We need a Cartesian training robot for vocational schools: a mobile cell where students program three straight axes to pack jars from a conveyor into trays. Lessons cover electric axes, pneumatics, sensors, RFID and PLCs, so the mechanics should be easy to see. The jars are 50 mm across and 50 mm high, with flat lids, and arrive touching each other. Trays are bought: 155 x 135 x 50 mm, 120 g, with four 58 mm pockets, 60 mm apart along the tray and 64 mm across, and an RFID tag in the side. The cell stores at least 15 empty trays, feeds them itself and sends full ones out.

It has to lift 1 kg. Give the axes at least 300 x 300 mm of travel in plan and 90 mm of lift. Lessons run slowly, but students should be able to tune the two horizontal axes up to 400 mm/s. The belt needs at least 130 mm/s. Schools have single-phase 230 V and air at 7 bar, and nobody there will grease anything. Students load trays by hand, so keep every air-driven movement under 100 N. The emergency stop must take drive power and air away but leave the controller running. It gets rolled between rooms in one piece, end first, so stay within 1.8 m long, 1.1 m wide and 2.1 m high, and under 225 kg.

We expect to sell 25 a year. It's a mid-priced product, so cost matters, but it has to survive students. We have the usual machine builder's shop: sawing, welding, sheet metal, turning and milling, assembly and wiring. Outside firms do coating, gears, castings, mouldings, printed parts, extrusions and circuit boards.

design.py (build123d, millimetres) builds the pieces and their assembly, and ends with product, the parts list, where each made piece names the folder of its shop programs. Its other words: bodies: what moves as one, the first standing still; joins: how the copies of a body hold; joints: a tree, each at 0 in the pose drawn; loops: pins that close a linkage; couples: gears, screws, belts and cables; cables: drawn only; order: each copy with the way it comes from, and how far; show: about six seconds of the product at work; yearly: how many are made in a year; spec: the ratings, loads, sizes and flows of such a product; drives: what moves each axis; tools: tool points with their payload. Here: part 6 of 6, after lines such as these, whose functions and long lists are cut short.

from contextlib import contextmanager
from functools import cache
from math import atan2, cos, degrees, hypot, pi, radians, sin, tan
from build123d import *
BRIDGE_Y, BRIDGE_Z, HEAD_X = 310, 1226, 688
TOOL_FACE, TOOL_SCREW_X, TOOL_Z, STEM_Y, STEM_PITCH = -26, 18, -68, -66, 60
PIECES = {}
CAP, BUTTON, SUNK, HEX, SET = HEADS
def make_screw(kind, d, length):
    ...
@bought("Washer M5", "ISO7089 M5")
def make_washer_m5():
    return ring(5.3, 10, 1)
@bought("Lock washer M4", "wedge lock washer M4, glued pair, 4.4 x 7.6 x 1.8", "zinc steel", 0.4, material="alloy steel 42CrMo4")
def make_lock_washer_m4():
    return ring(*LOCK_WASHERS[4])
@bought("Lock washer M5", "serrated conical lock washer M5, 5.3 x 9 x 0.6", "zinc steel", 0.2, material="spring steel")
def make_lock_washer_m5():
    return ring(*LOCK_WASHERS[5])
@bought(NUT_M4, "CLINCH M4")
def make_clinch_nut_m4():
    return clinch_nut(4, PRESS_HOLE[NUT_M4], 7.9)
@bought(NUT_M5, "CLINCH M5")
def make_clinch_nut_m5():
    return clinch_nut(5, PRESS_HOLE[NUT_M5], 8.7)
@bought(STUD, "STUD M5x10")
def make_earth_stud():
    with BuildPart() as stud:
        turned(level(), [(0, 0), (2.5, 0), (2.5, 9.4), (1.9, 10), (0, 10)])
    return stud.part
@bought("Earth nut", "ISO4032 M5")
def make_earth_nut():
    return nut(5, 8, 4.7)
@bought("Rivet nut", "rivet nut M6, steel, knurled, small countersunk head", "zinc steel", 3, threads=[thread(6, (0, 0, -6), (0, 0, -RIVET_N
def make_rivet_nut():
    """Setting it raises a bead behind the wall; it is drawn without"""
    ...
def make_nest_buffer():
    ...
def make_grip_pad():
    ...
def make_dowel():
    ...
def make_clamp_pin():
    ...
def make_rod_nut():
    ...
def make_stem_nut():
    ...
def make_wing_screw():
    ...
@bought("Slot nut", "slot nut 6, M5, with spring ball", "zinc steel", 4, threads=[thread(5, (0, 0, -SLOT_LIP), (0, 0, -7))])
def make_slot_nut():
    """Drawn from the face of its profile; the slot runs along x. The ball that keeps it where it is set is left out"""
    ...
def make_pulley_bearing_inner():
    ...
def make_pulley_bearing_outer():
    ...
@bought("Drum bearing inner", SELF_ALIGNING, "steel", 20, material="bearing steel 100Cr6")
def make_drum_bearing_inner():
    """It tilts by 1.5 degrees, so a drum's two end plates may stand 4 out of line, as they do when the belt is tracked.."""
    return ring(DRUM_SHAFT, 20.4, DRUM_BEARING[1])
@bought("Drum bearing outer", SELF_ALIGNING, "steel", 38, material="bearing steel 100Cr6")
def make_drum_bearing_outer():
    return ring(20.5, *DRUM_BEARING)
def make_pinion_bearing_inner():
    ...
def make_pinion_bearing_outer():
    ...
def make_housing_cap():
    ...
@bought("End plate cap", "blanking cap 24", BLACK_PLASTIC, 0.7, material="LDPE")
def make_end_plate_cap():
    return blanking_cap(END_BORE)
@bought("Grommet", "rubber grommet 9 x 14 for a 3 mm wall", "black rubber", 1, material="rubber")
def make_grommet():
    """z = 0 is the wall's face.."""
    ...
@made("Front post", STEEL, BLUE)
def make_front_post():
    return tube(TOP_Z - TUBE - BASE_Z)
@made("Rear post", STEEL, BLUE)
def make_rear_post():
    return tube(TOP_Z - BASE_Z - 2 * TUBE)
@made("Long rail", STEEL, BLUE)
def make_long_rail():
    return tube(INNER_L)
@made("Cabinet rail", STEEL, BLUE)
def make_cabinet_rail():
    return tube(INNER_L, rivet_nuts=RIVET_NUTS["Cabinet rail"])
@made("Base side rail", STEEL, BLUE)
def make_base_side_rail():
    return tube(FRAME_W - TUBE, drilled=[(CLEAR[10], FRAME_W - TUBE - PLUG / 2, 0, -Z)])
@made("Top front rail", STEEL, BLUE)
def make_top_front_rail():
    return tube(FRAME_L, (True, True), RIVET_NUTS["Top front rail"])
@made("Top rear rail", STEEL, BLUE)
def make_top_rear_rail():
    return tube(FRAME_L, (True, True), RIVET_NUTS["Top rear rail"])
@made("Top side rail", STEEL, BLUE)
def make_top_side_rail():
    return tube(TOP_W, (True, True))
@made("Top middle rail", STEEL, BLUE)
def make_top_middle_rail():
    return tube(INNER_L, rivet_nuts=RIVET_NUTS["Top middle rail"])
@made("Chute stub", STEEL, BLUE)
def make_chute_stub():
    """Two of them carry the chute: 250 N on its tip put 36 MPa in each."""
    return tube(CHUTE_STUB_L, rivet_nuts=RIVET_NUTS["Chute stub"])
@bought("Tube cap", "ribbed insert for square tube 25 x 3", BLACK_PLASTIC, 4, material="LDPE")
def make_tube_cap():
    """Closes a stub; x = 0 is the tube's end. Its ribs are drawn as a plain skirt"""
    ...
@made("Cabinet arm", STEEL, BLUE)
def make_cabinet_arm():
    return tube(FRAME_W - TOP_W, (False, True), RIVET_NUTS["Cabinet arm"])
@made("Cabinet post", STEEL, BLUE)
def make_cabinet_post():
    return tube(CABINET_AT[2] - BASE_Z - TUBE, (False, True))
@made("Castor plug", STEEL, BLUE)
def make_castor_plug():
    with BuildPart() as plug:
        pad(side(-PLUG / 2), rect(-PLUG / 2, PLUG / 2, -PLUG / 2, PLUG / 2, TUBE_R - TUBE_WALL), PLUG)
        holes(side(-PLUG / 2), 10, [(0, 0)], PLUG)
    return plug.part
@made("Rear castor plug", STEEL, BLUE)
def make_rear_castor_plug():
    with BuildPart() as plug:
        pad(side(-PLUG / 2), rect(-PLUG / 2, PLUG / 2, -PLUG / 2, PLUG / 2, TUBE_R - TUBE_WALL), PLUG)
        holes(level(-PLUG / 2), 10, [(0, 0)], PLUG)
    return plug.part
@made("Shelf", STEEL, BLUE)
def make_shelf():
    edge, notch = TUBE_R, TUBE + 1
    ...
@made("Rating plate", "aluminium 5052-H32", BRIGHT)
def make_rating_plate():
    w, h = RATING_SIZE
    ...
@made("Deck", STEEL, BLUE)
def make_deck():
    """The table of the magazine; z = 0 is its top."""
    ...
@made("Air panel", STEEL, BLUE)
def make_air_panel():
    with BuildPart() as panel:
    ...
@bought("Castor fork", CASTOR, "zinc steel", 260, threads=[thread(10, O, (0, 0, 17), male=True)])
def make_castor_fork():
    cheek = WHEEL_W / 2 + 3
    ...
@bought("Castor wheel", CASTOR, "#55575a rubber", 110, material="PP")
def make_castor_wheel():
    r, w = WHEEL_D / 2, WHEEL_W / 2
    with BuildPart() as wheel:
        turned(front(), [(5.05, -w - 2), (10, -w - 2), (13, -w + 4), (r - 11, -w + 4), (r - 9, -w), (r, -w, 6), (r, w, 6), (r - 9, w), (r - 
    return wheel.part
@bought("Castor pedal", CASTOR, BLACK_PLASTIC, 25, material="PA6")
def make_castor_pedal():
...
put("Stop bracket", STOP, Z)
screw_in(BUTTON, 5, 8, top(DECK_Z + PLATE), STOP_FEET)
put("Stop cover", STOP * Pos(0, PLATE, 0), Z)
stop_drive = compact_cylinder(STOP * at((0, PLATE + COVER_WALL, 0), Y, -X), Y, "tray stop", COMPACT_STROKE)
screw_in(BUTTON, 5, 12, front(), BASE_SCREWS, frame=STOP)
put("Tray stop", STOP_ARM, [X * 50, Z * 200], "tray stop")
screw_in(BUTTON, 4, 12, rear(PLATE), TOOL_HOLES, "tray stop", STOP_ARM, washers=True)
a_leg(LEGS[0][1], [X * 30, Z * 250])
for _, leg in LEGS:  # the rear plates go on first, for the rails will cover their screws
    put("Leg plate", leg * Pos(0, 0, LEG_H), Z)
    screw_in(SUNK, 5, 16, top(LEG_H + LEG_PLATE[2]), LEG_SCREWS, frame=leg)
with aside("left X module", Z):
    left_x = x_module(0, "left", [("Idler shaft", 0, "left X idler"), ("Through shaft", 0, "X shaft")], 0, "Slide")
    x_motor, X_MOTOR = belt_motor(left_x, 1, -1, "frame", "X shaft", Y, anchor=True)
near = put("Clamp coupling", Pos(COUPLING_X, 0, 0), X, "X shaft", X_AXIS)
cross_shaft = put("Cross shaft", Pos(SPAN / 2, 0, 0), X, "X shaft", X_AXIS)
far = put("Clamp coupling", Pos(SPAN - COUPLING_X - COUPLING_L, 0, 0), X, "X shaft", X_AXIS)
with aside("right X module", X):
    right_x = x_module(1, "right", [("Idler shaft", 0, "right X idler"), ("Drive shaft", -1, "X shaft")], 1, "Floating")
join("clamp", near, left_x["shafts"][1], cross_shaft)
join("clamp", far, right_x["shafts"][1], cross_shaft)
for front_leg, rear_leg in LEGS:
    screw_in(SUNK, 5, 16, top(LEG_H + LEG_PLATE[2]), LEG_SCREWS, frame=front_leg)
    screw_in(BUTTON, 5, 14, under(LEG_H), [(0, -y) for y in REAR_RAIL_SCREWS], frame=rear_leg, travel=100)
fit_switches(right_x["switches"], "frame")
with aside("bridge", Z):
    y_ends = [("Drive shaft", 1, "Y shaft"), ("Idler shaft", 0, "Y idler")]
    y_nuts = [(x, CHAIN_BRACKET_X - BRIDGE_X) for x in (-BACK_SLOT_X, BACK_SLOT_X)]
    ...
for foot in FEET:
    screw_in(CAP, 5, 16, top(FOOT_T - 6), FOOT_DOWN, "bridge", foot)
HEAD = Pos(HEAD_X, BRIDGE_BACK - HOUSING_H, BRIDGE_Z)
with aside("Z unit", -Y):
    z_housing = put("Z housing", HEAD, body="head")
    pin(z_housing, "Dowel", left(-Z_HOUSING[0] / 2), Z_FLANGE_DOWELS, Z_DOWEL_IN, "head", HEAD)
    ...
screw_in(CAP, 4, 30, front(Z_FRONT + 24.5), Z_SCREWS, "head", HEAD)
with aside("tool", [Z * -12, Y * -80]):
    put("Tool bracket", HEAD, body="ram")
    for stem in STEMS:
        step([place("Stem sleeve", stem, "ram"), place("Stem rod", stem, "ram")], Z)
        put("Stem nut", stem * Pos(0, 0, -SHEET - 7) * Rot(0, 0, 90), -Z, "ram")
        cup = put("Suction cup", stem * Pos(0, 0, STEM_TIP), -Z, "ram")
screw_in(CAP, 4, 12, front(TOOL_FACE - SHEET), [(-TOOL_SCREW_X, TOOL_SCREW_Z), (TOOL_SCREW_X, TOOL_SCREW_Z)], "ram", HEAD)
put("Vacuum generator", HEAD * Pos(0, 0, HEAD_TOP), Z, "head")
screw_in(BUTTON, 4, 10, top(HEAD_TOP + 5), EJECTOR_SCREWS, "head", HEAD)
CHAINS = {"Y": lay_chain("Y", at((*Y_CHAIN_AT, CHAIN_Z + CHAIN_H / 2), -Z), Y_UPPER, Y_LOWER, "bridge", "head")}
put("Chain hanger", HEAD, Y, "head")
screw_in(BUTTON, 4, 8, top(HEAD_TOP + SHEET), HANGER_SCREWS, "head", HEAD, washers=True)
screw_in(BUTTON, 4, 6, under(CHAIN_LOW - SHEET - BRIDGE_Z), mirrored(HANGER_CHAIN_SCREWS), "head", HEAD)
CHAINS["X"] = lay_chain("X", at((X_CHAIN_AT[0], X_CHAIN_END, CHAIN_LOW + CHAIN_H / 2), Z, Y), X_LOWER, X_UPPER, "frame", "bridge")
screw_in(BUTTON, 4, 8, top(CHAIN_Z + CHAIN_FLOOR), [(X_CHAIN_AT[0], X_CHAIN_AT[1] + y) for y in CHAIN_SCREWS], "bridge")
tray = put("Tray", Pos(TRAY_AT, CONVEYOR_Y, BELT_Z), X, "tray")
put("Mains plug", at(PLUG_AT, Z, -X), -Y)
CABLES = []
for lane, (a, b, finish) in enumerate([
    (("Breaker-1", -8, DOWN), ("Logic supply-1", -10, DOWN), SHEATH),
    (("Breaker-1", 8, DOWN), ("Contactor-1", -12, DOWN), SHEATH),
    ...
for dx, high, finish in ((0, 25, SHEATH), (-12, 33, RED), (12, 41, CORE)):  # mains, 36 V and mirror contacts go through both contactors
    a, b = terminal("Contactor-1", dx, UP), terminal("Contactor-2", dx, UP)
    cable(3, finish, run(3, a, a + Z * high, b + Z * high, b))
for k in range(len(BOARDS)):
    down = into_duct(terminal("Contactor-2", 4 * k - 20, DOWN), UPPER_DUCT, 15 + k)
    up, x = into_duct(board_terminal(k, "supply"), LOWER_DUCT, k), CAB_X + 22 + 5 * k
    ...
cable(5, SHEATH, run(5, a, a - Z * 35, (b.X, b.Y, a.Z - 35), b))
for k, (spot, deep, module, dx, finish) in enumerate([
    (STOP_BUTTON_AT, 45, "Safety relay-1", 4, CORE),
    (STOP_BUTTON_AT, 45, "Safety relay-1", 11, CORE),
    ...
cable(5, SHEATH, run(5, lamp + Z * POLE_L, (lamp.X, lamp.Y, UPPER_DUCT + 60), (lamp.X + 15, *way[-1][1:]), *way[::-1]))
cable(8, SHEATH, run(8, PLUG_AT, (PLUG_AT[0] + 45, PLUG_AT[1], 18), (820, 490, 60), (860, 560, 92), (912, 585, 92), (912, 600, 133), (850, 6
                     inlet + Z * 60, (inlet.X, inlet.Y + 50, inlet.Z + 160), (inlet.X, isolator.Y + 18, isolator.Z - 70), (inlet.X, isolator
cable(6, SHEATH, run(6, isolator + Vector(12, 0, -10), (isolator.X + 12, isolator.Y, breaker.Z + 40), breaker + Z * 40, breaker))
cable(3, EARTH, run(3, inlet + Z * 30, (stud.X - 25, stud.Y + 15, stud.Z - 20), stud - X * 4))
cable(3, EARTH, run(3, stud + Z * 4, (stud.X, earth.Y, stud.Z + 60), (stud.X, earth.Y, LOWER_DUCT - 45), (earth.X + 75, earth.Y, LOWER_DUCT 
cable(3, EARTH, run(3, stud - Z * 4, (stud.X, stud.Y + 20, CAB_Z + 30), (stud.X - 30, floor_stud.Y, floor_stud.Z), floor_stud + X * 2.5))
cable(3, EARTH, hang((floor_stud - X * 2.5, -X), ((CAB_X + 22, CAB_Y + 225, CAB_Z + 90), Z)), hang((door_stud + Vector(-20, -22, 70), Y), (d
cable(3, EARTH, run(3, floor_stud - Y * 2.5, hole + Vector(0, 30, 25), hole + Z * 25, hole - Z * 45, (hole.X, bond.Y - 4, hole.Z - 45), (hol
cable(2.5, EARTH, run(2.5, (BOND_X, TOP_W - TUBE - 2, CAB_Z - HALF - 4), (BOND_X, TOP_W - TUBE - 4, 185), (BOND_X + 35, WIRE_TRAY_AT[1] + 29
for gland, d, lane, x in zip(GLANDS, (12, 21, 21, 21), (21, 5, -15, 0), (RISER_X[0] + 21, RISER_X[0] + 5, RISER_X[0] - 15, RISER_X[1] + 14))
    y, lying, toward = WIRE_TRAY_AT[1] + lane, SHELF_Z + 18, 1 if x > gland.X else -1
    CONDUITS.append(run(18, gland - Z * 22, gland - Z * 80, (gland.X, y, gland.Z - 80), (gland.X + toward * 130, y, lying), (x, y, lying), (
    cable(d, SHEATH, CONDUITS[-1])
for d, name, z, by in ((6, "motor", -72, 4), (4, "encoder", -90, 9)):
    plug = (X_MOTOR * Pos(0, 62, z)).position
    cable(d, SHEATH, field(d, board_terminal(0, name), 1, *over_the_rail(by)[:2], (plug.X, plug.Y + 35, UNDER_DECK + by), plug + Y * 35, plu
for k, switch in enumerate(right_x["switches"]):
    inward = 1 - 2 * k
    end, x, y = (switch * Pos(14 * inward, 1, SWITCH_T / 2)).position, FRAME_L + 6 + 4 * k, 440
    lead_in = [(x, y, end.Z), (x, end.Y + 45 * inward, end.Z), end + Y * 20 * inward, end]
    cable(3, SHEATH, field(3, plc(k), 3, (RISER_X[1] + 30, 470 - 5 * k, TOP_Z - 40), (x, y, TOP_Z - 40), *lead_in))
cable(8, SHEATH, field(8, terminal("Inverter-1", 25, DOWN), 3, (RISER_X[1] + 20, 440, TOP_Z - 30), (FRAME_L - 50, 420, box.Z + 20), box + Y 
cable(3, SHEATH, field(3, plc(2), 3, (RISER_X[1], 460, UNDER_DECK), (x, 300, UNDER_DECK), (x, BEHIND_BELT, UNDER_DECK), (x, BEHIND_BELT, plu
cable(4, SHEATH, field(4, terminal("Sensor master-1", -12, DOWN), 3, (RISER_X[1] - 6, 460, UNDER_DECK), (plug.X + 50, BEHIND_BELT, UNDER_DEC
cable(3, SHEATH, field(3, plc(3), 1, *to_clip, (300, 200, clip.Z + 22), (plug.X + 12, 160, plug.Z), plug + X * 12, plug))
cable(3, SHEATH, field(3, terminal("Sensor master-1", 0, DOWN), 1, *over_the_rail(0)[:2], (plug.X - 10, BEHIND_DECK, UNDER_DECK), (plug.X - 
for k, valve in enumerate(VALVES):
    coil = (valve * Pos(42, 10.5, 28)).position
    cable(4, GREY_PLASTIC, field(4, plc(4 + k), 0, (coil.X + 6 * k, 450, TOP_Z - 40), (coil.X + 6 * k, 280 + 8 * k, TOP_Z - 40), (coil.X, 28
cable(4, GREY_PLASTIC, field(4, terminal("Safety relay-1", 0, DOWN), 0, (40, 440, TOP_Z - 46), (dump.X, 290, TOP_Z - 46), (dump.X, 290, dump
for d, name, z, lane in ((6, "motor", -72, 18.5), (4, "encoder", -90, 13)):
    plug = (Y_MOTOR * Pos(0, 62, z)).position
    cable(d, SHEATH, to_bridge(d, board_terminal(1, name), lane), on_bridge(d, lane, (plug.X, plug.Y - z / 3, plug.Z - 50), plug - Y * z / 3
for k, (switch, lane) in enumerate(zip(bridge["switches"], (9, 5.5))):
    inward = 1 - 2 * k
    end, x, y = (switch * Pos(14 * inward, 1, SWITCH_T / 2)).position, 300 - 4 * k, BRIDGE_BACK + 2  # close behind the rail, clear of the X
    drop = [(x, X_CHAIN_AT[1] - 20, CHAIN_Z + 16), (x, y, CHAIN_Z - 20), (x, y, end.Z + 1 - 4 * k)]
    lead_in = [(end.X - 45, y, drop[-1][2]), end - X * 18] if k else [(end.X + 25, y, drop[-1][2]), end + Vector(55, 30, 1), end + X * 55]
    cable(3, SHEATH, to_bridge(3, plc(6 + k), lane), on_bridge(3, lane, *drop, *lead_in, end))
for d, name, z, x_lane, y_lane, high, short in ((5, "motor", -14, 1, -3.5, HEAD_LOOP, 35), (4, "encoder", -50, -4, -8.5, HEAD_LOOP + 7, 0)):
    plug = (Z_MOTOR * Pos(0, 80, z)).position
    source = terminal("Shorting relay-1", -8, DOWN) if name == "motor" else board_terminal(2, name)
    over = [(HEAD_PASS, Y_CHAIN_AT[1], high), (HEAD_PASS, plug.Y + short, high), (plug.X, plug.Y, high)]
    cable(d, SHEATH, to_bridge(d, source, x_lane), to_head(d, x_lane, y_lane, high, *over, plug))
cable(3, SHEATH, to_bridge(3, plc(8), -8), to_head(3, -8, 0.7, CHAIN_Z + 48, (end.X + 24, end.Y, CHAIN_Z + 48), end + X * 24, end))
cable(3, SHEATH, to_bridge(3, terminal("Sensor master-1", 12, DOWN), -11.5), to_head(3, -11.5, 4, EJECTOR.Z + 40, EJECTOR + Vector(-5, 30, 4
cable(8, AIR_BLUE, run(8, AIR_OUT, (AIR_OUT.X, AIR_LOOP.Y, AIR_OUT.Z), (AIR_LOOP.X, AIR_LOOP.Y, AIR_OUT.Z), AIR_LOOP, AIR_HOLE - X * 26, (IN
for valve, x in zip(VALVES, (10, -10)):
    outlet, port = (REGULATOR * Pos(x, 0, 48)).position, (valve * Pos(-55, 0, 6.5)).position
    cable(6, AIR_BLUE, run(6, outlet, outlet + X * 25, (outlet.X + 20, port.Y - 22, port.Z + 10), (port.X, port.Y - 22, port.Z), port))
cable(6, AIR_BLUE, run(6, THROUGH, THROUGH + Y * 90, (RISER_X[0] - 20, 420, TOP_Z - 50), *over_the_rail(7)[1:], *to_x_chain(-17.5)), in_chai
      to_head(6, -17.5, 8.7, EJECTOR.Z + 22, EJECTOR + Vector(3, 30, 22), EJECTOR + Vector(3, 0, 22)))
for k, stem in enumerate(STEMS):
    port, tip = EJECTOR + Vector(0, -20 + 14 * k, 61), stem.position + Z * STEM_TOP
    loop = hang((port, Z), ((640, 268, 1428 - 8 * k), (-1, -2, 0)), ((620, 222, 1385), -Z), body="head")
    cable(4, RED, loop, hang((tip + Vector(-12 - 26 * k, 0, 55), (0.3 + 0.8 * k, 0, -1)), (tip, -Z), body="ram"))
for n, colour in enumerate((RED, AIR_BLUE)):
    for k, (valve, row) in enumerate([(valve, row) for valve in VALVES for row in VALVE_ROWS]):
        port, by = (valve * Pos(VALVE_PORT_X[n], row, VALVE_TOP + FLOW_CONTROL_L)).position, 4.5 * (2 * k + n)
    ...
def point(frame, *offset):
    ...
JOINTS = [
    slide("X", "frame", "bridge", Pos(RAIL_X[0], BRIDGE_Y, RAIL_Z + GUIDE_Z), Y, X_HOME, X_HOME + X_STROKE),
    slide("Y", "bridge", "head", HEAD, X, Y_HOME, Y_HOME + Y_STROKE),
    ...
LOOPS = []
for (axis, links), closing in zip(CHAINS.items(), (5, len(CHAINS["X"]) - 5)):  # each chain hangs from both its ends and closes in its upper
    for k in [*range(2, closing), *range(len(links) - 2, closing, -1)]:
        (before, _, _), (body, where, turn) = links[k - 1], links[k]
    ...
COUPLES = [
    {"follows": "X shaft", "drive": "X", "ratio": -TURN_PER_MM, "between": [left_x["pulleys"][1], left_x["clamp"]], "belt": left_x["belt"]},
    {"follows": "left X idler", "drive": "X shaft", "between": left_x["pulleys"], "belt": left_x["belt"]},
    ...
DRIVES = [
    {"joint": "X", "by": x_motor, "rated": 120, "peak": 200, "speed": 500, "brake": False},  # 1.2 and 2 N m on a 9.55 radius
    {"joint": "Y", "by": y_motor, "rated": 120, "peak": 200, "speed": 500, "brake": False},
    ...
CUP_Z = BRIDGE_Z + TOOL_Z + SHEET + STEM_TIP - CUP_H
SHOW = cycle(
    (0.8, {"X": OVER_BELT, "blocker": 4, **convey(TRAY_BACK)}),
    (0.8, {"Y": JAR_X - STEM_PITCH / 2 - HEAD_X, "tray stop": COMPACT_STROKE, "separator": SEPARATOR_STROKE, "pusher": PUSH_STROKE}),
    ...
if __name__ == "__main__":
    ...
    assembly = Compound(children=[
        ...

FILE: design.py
        *[where * make_cross_clamp() for where in PLACES["Cross clamp"]],  # Cross clamp
        *[where * make_post_foot() for where in PLACES["Post foot"]],  # Post foot
        *[where * make_lane() for where in PLACES["Lane"]],  # Lane
        *[where * make_rod_comb() for where in PLACES["Rod comb"]],  # Rod comb
        *[where * make_lane_rod() for where in PLACES["Lane rod"]],  # Lane rod
        *[where * make_nest() for where in PLACES["Nest"]],  # Nest
        *[where * make_nest_buffer() for where in PLACES["Nest buffer"]],  # Nest buffer
        *[where * make_wing_screw() for where in PLACES["Wing screw"]],  # Wing screw
        *[where * make_tower() for where in PLACES["Tower"]],  # Tower
        *[where * make_tower_back() for where in PLACES["Tower back"]],  # Tower back
        *[where * make_blocker_seat() for where in PLACES["Blocker seat"]],  # Blocker seat
        *[where * make_insert_front_bar() for where in PLACES["Insert front bar"]],  # Insert front bar
        *[where * make_insert_end_bar() for where in PLACES["Insert end bar"]],  # Insert end bar
        *[where * make_tower_gate() for where in PLACES["Tower gate"]],  # Tower gate
        *[where * make_guard() for where in PLACES["Guard"]],  # Guard
        *[where * make_pusher() for where in PLACES["Pusher"]],  # Pusher
        *[where * make_cylinder_foot() for where in PLACES["Cylinder foot"]],  # Cylinder foot
        *[where * make_push_cylinder() for where in PLACES["Push cylinder"]],  # Push cylinder
        *[where * make_push_piston() for where in PLACES["Push piston"]],  # Push piston
        *[where * make_nose_nut() for where in PLACES["Nose nut"]],  # Nose nut
        *[where * make_rod_nut() for where in PLACES["Rod nut"]],  # Rod nut
        *[where * make_blocker_bracket() for where in PLACES["Blocker bracket"]],  # Blocker bracket
        *[where * make_grip_pad() for where in PLACES["Grip pad"]],  # Grip pad
        *[where * make_stop_bracket() for where in PLACES["Stop bracket"]],  # Stop bracket
        *[where * make_stop_cover() for where in PLACES["Stop cover"]],  # Stop cover
        *[where * make_tray_stop() for where in PLACES["Tray stop"]],  # Tray stop
        *[where * make_x_rail() for where in PLACES["X rail"]],  # X rail
        *[where * make_slide_block() for where in PLACES["Slide block"]],  # Slide block
        *[where * make_slide_liner() for where in PLACES["Slide liner"]],  # Slide liner
        *[where * make_floating_block() for where in PLACES["Floating block"]],  # Floating block
        *[where * make_floating_liner() for where in PLACES["Floating liner"]],  # Floating liner
        *[where * make_x_carriage() for where in PLACES["X carriage"]],  # X carriage
        *[where * make_belt_clamp() for where in PLACES["Belt clamp"]],  # Belt clamp
        *[where * make_clamp_pin() for where in PLACES["Clamp pin"]],  # Clamp pin
        *[where * make_x_housing() for where in PLACES["X housing"]],  # X housing
        *[where * make_pulley_bearing_inner() for where in PLACES["Pulley bearing inner"]],  # Pulley bearing inner
        *[where * make_pulley_bearing_outer() for where in PLACES["Pulley bearing outer"]],  # Pulley bearing outer
        *[where * make_pulley() for where in PLACES["Pulley"]],  # Pulley
        *[where * make_idler_shaft() for where in PLACES["Idler shaft"]],  # Idler shaft
        *[where * make_housing_cap() for where in PLACES["Housing cap"]],  # Housing cap
        *[where * make_housing_sleeve() for where in PLACES["Housing sleeve"]],  # Housing sleeve
        *[where * make_through_shaft() for where in PLACES["Through shaft"]],  # Through shaft
        *[where * make_x_belt() for where in PLACES["X belt"]],  # X belt
        *[where * make_x_cover() for where in PLACES["X cover"]],  # X cover
        *[where * make_leg_plate() for where in PLACES["Leg plate"]],  # Leg plate
        *[where * make_motor_post() for where in PLACES["Motor post"]],  # Motor post
        *[where * make_dowel() for where in PLACES["Dowel"]],  # Dowel
        *[where * make_chain_anchor() for where in PLACES["Chain anchor"]],  # Chain anchor
        *[where * make_motor_flange() for where in PLACES["Motor flange"]],  # Motor flange
        *[where * make_shaft_hub() for where in PLACES["Shaft hub"]],  # Shaft hub
        *[where * make_spider() for where in PLACES["Spider"]],  # Spider
        *[where * make_motor_hub() for where in PLACES["Motor hub"]],  # Motor hub
        *[where * make_stepper_56() for where in PLACES["Stepper 56"]],  # Stepper 56
        *[where * make_rotor_56() for where in PLACES["Rotor 56"]],  # Rotor 56
        *[where * make_clamp_coupling() for where in PLACES["Clamp coupling"]],  # Clamp coupling
        *[where * make_cross_shaft() for where in PLACES["Cross shaft"]],  # Cross shaft
        *[where * make_drive_shaft() for where in PLACES["Drive shaft"]],  # Drive shaft
        *[where * make_limit_switch() for where in PLACES["Limit switch"]],  # Limit switch
        *[where * make_y_rail() for where in PLACES["Y rail"]],  # Y rail
        *[where * make_y_carriage() for where in PLACES["Y carriage"]],  # Y carriage
        *[where * make_y_housing() for where in PLACES["Y housing"]],  # Y housing
        *[where * make_y_belt() for where in PLACES["Y belt"]],  # Y belt
        *[where * make_y_cover() for where in PLACES["Y cover"]],  # Y cover
        *[where * make_bridge_foot() for where in PLACES["Bridge foot"]],  # Bridge foot
        *[where * make_chain_bracket() for where in PLACES["Chain bracket"]],  # Chain bracket
        *[where * make_z_housing() for where in PLACES["Z housing"]],  # Z housing
        *[where * make_stepper_42() for where in PLACES["Stepper 42"]],  # Stepper 42
        *[where * make_rotor_42() for where in PLACES["Rotor 42"]],  # Rotor 42
        *[where * make_z_motor_plate() for where in PLACES["Z motor plate"]],  # Z motor plate
        *[where * make_pinion() for where in PLACES["Pinion"]],  # Pinion
        *[where * make_pinion_bearing_inner() for where in PLACES["Pinion bearing inner"]],  # Pinion bearing inner
        *[where * make_pinion_bearing_outer() for where in PLACES["Pinion bearing outer"]],  # Pinion bearing outer
        *[where * make_rack() for where in PLACES["Rack"]],  # Rack
        *[where * make_z_liner() for where in PLACES["Z liner"]],  # Z liner
        *[where * make_head_bracket() for where in PLACES["Head bracket"]],  # Head bracket
        *[where * make_z_rail() for where in PLACES["Z rail"]],  # Z rail
        *[where * make_z_end_piece() for where in PLACES["Z end piece"]],  # Z end piece
        *[where * make_tool_bracket() for where in PLACES["Tool bracket"]],  # Tool bracket
        *[where * make_stem_sleeve() for where in PLACES["Stem sleeve"]],  # Stem sleeve
        *[where * make_stem_rod() for where in PLACES["Stem rod"]],  # Stem rod
        *[where * make_stem_nut() for where in PLACES["Stem nut"]],  # Stem nut
        *[where * make_suction_cup() for where in PLACES["Suction cup"]],  # Suction cup
        *[where * make_vacuum_generator() for where in PLACES["Vacuum generator"]],  # Vacuum generator
        *[where * make_y_chain_start() for where in PLACES["Y chain start"]],  # Y chain start

        *[where * make_y_chain_link() for where in PLACES["Y chain link"]],  # Y chain link
        *[where * make_y_chain_end() for where in PLACES["Y chain end"]],  # Y chain end
        *[where * make_chain_hanger() for where in PLACES["Chain hanger"]],  # Chain hanger
        *[where * make_x_chain_start() for where in PLACES["X chain start"]],  # X chain start
        *[where * make_x_chain_link() for where in PLACES["X chain link"]],  # X chain link
        *[where * make_x_chain_end() for where in PLACES["X chain end"]],  # X chain end
        *[where * make_tray() for where in PLACES["Tray"]],  # Tray
        *[where * make_mains_plug() for where in PLACES["Mains plug"]],  # Mains plug
        *[where * make_screw(BUTTON, 3, 14) for where in PLACES["Button screw M3x14"]],  # Button screw M3x14
        *[where * make_screw(BUTTON, 3, 5) for where in PLACES["Button screw M3x5"]],  # Button screw M3x5
        *[where * make_screw(BUTTON, 3, 8) for where in PLACES["Button screw M3x8"]],  # Button screw M3x8
        *[where * make_screw(BUTTON, 4, 10) for where in PLACES["Button screw M4x10"]],  # Button screw M4x10
        *[where * make_screw(BUTTON, 4, 12) for where in PLACES["Button screw M4x12"]],  # Button screw M4x12
        *[where * make_screw(BUTTON, 4, 20) for where in PLACES["Button screw M4x20"]],  # Button screw M4x20
        *[where * make_screw(BUTTON, 4, 25) for where in PLACES["Button screw M4x25"]],  # Button screw M4x25
        *[where * make_screw(BUTTON, 4, 6) for where in PLACES["Button screw M4x6"]],  # Button screw M4x6
        *[where * make_screw(BUTTON, 4, 8) for where in PLACES["Button screw M4x8"]],  # Button screw M4x8
        *[where * make_screw(BUTTON, 5, 10) for where in PLACES["Button screw M5x10"]],  # Button screw M5x10
        *[where * make_screw(BUTTON, 5, 12) for where in PLACES["Button screw M5x12"]],  # Button screw M5x12
        *[where * make_screw(BUTTON, 5, 14) for where in PLACES["Button screw M5x14"]],  # Button screw M5x14
        *[where * make_screw(BUTTON, 5, 16) for where in PLACES["Button screw M5x16"]],  # Button screw M5x16
        *[where * make_screw(BUTTON, 5, 25) for where in PLACES["Button screw M5x25"]],  # Button screw M5x25
        *[where * make_screw(BUTTON, 5, 8) for where in PLACES["Button screw M5x8"]],  # Button screw M5x8
        *[where * make_screw(BUTTON, 6, 10) for where in PLACES["Button screw M6x10"]],  # Button screw M6x10
        *[where * make_screw(BUTTON, 6, 16) for where in PLACES["Button screw M6x16"]],  # Button screw M6x16
        *[where * make_screw(CAP, 3, 10) for where in PLACES["Cap screw M3x10"]],  # Cap screw M3x10
        *[where * make_screw(CAP, 4, 12) for where in PLACES["Cap screw M4x12"]],  # Cap screw M4x12
        *[where * make_screw(CAP, 4, 14) for where in PLACES["Cap screw M4x14"]],  # Cap screw M4x14
        *[where * make_screw(CAP, 4, 20) for where in PLACES["Cap screw M4x20"]],  # Cap screw M4x20
        *[where * make_screw(CAP, 4, 28) for where in PLACES["Cap screw M4x28"]],  # Cap screw M4x28
        *[where * make_screw(CAP, 4, 30) for where in PLACES["Cap screw M4x30"]],  # Cap screw M4x30
        *[where * make_screw(CAP, 5, 16) for where in PLACES["Cap screw M5x16"]],  # Cap screw M5x16
        *[where * make_screw(HEX, 5, 10) for where in PLACES["Hex bolt M5x10"]],  # Hex bolt M5x10
        *[where * make_screw(HEX, 5, 12) for where in PLACES["Hex bolt M5x12"]],  # Hex bolt M5x12
        *[where * make_screw(HEX, 5, 16) for where in PLACES["Hex bolt M5x16"]],  # Hex bolt M5x16
        *[where * make_screw(HEX, 5, 8) for where in PLACES["Hex bolt M5x8"]],  # Hex bolt M5x8
        *[where * make_screw(HEX, 6, 12) for where in PLACES["Hex bolt M6x12"]],  # Hex bolt M6x12
        *[where * make_screw(HEX, 6, 16) for where in PLACES["Hex bolt M6x16"]],  # Hex bolt M6x16
        *[where * make_screw(SET, 3, 4) for where in PLACES["Set screw M3x4"]],  # Set screw M3x4
        *[where * make_screw(SET, 3, 6) for where in PLACES["Set screw M3x6"]],  # Set screw M3x6
        *[where * make_screw(SET, 6, 12) for where in PLACES["Set screw M6x12"]],  # Set screw M6x12
        *[where * make_screw(SUNK, 3, 8) for where in PLACES["Countersunk screw M3x8"]],  # Countersunk screw M3x8
        *[where * make_screw(SUNK, 4, 16) for where in PLACES["Countersunk screw M4x16"]],  # Countersunk screw M4x16
        *[where * make_screw(SUNK, 5, 12) for where in PLACES["Countersunk screw M5x12"]],  # Countersunk screw M5x12
        *[where * make_screw(SUNK, 5, 16) for where in PLACES["Countersunk screw M5x16"]],  # Countersunk screw M5x16
    ])

product = {
    "name": "XYZ Cartesian training robot",
    "yearly": 25,
    "pieces": PIECES,
    "bodies": BODIES,
    "joins": JOINS,
    "joints": JOINTS,
    "couples": COUPLES,
    "drives": DRIVES,
    "loops": LOOPS,
    "tools": [{"on": cup, "at": point(HEAD, 0, STEM_Y, CUP_Z - BRIDGE_Z), "payload_kg": 1}],
    # Supply: 230 V 10 A by the cord, isolator and breaker; earth to the backplate's screw and the terminal strip,
    #   and by wires of their own to cabinet, door, frame and wire trays. The gearmotor's earth is a core of its cable.
    #   24 V 5 A, logic supply: PLC, safety relay, switch, IO-Link master, panel, sensors, valves and stack light, about 2.5 A.
    #   230 V through both contactors: the inverter (0.18 kW) and the motor supply (36 V 13 A), whose output goes through their third poles to the boards.
    # X, Y, Z: a stepper board each, with a 5 A fuse; its switch sets 3.9 A peak, 2.8 A rms, for X and Y (2.8 A motors, 4 x 0.5 mm2) and 2.4 A peak, 1.7 A rms,
    #   for Z (1.8 A, 4 x 0.34 mm2), halved at rest. The boards' logic and the encoders (5 V) also have 24 V, so they count on through a stop.
    #   Step and direction from the PLC, enable through the safety relay. X by conduit 2; Y by conduit 3 and the X chain; Z by both chains.
    #   No holding brakes: when the shorting relay drops, it takes the Z motor off its board and shorts both coils.
    # Conveyor motor, in delta for 230 V, 0.6 A: inverter, 4 x 1.5 mm2, conduit 4.
    # Limit switches (X by conduit 4, Y and Z by the chains), tray and jar sensors and cylinder switches: PLC inputs.
    # RFID head, level sensor and vacuum generator: IO-Link master. Valve coils, by conduit 1, and stack light: PLC outputs.
    # Emergency stop, two channels, and reset: safety relay. It drops both contactors, the boards' enable, the inverter's torque, the shorting
    #   relay and the dump valve, and resets only if both mirror contacts have closed. The PLC stays on, reads the stop, clears its outputs
    #   and waits for the start button.
    "cables": CABLES,
    "order": ORDER[0],
    "show": SHOW,
    "spec": {"grams": 200000, "size": [1650, 810, None], "volts": 230},
}
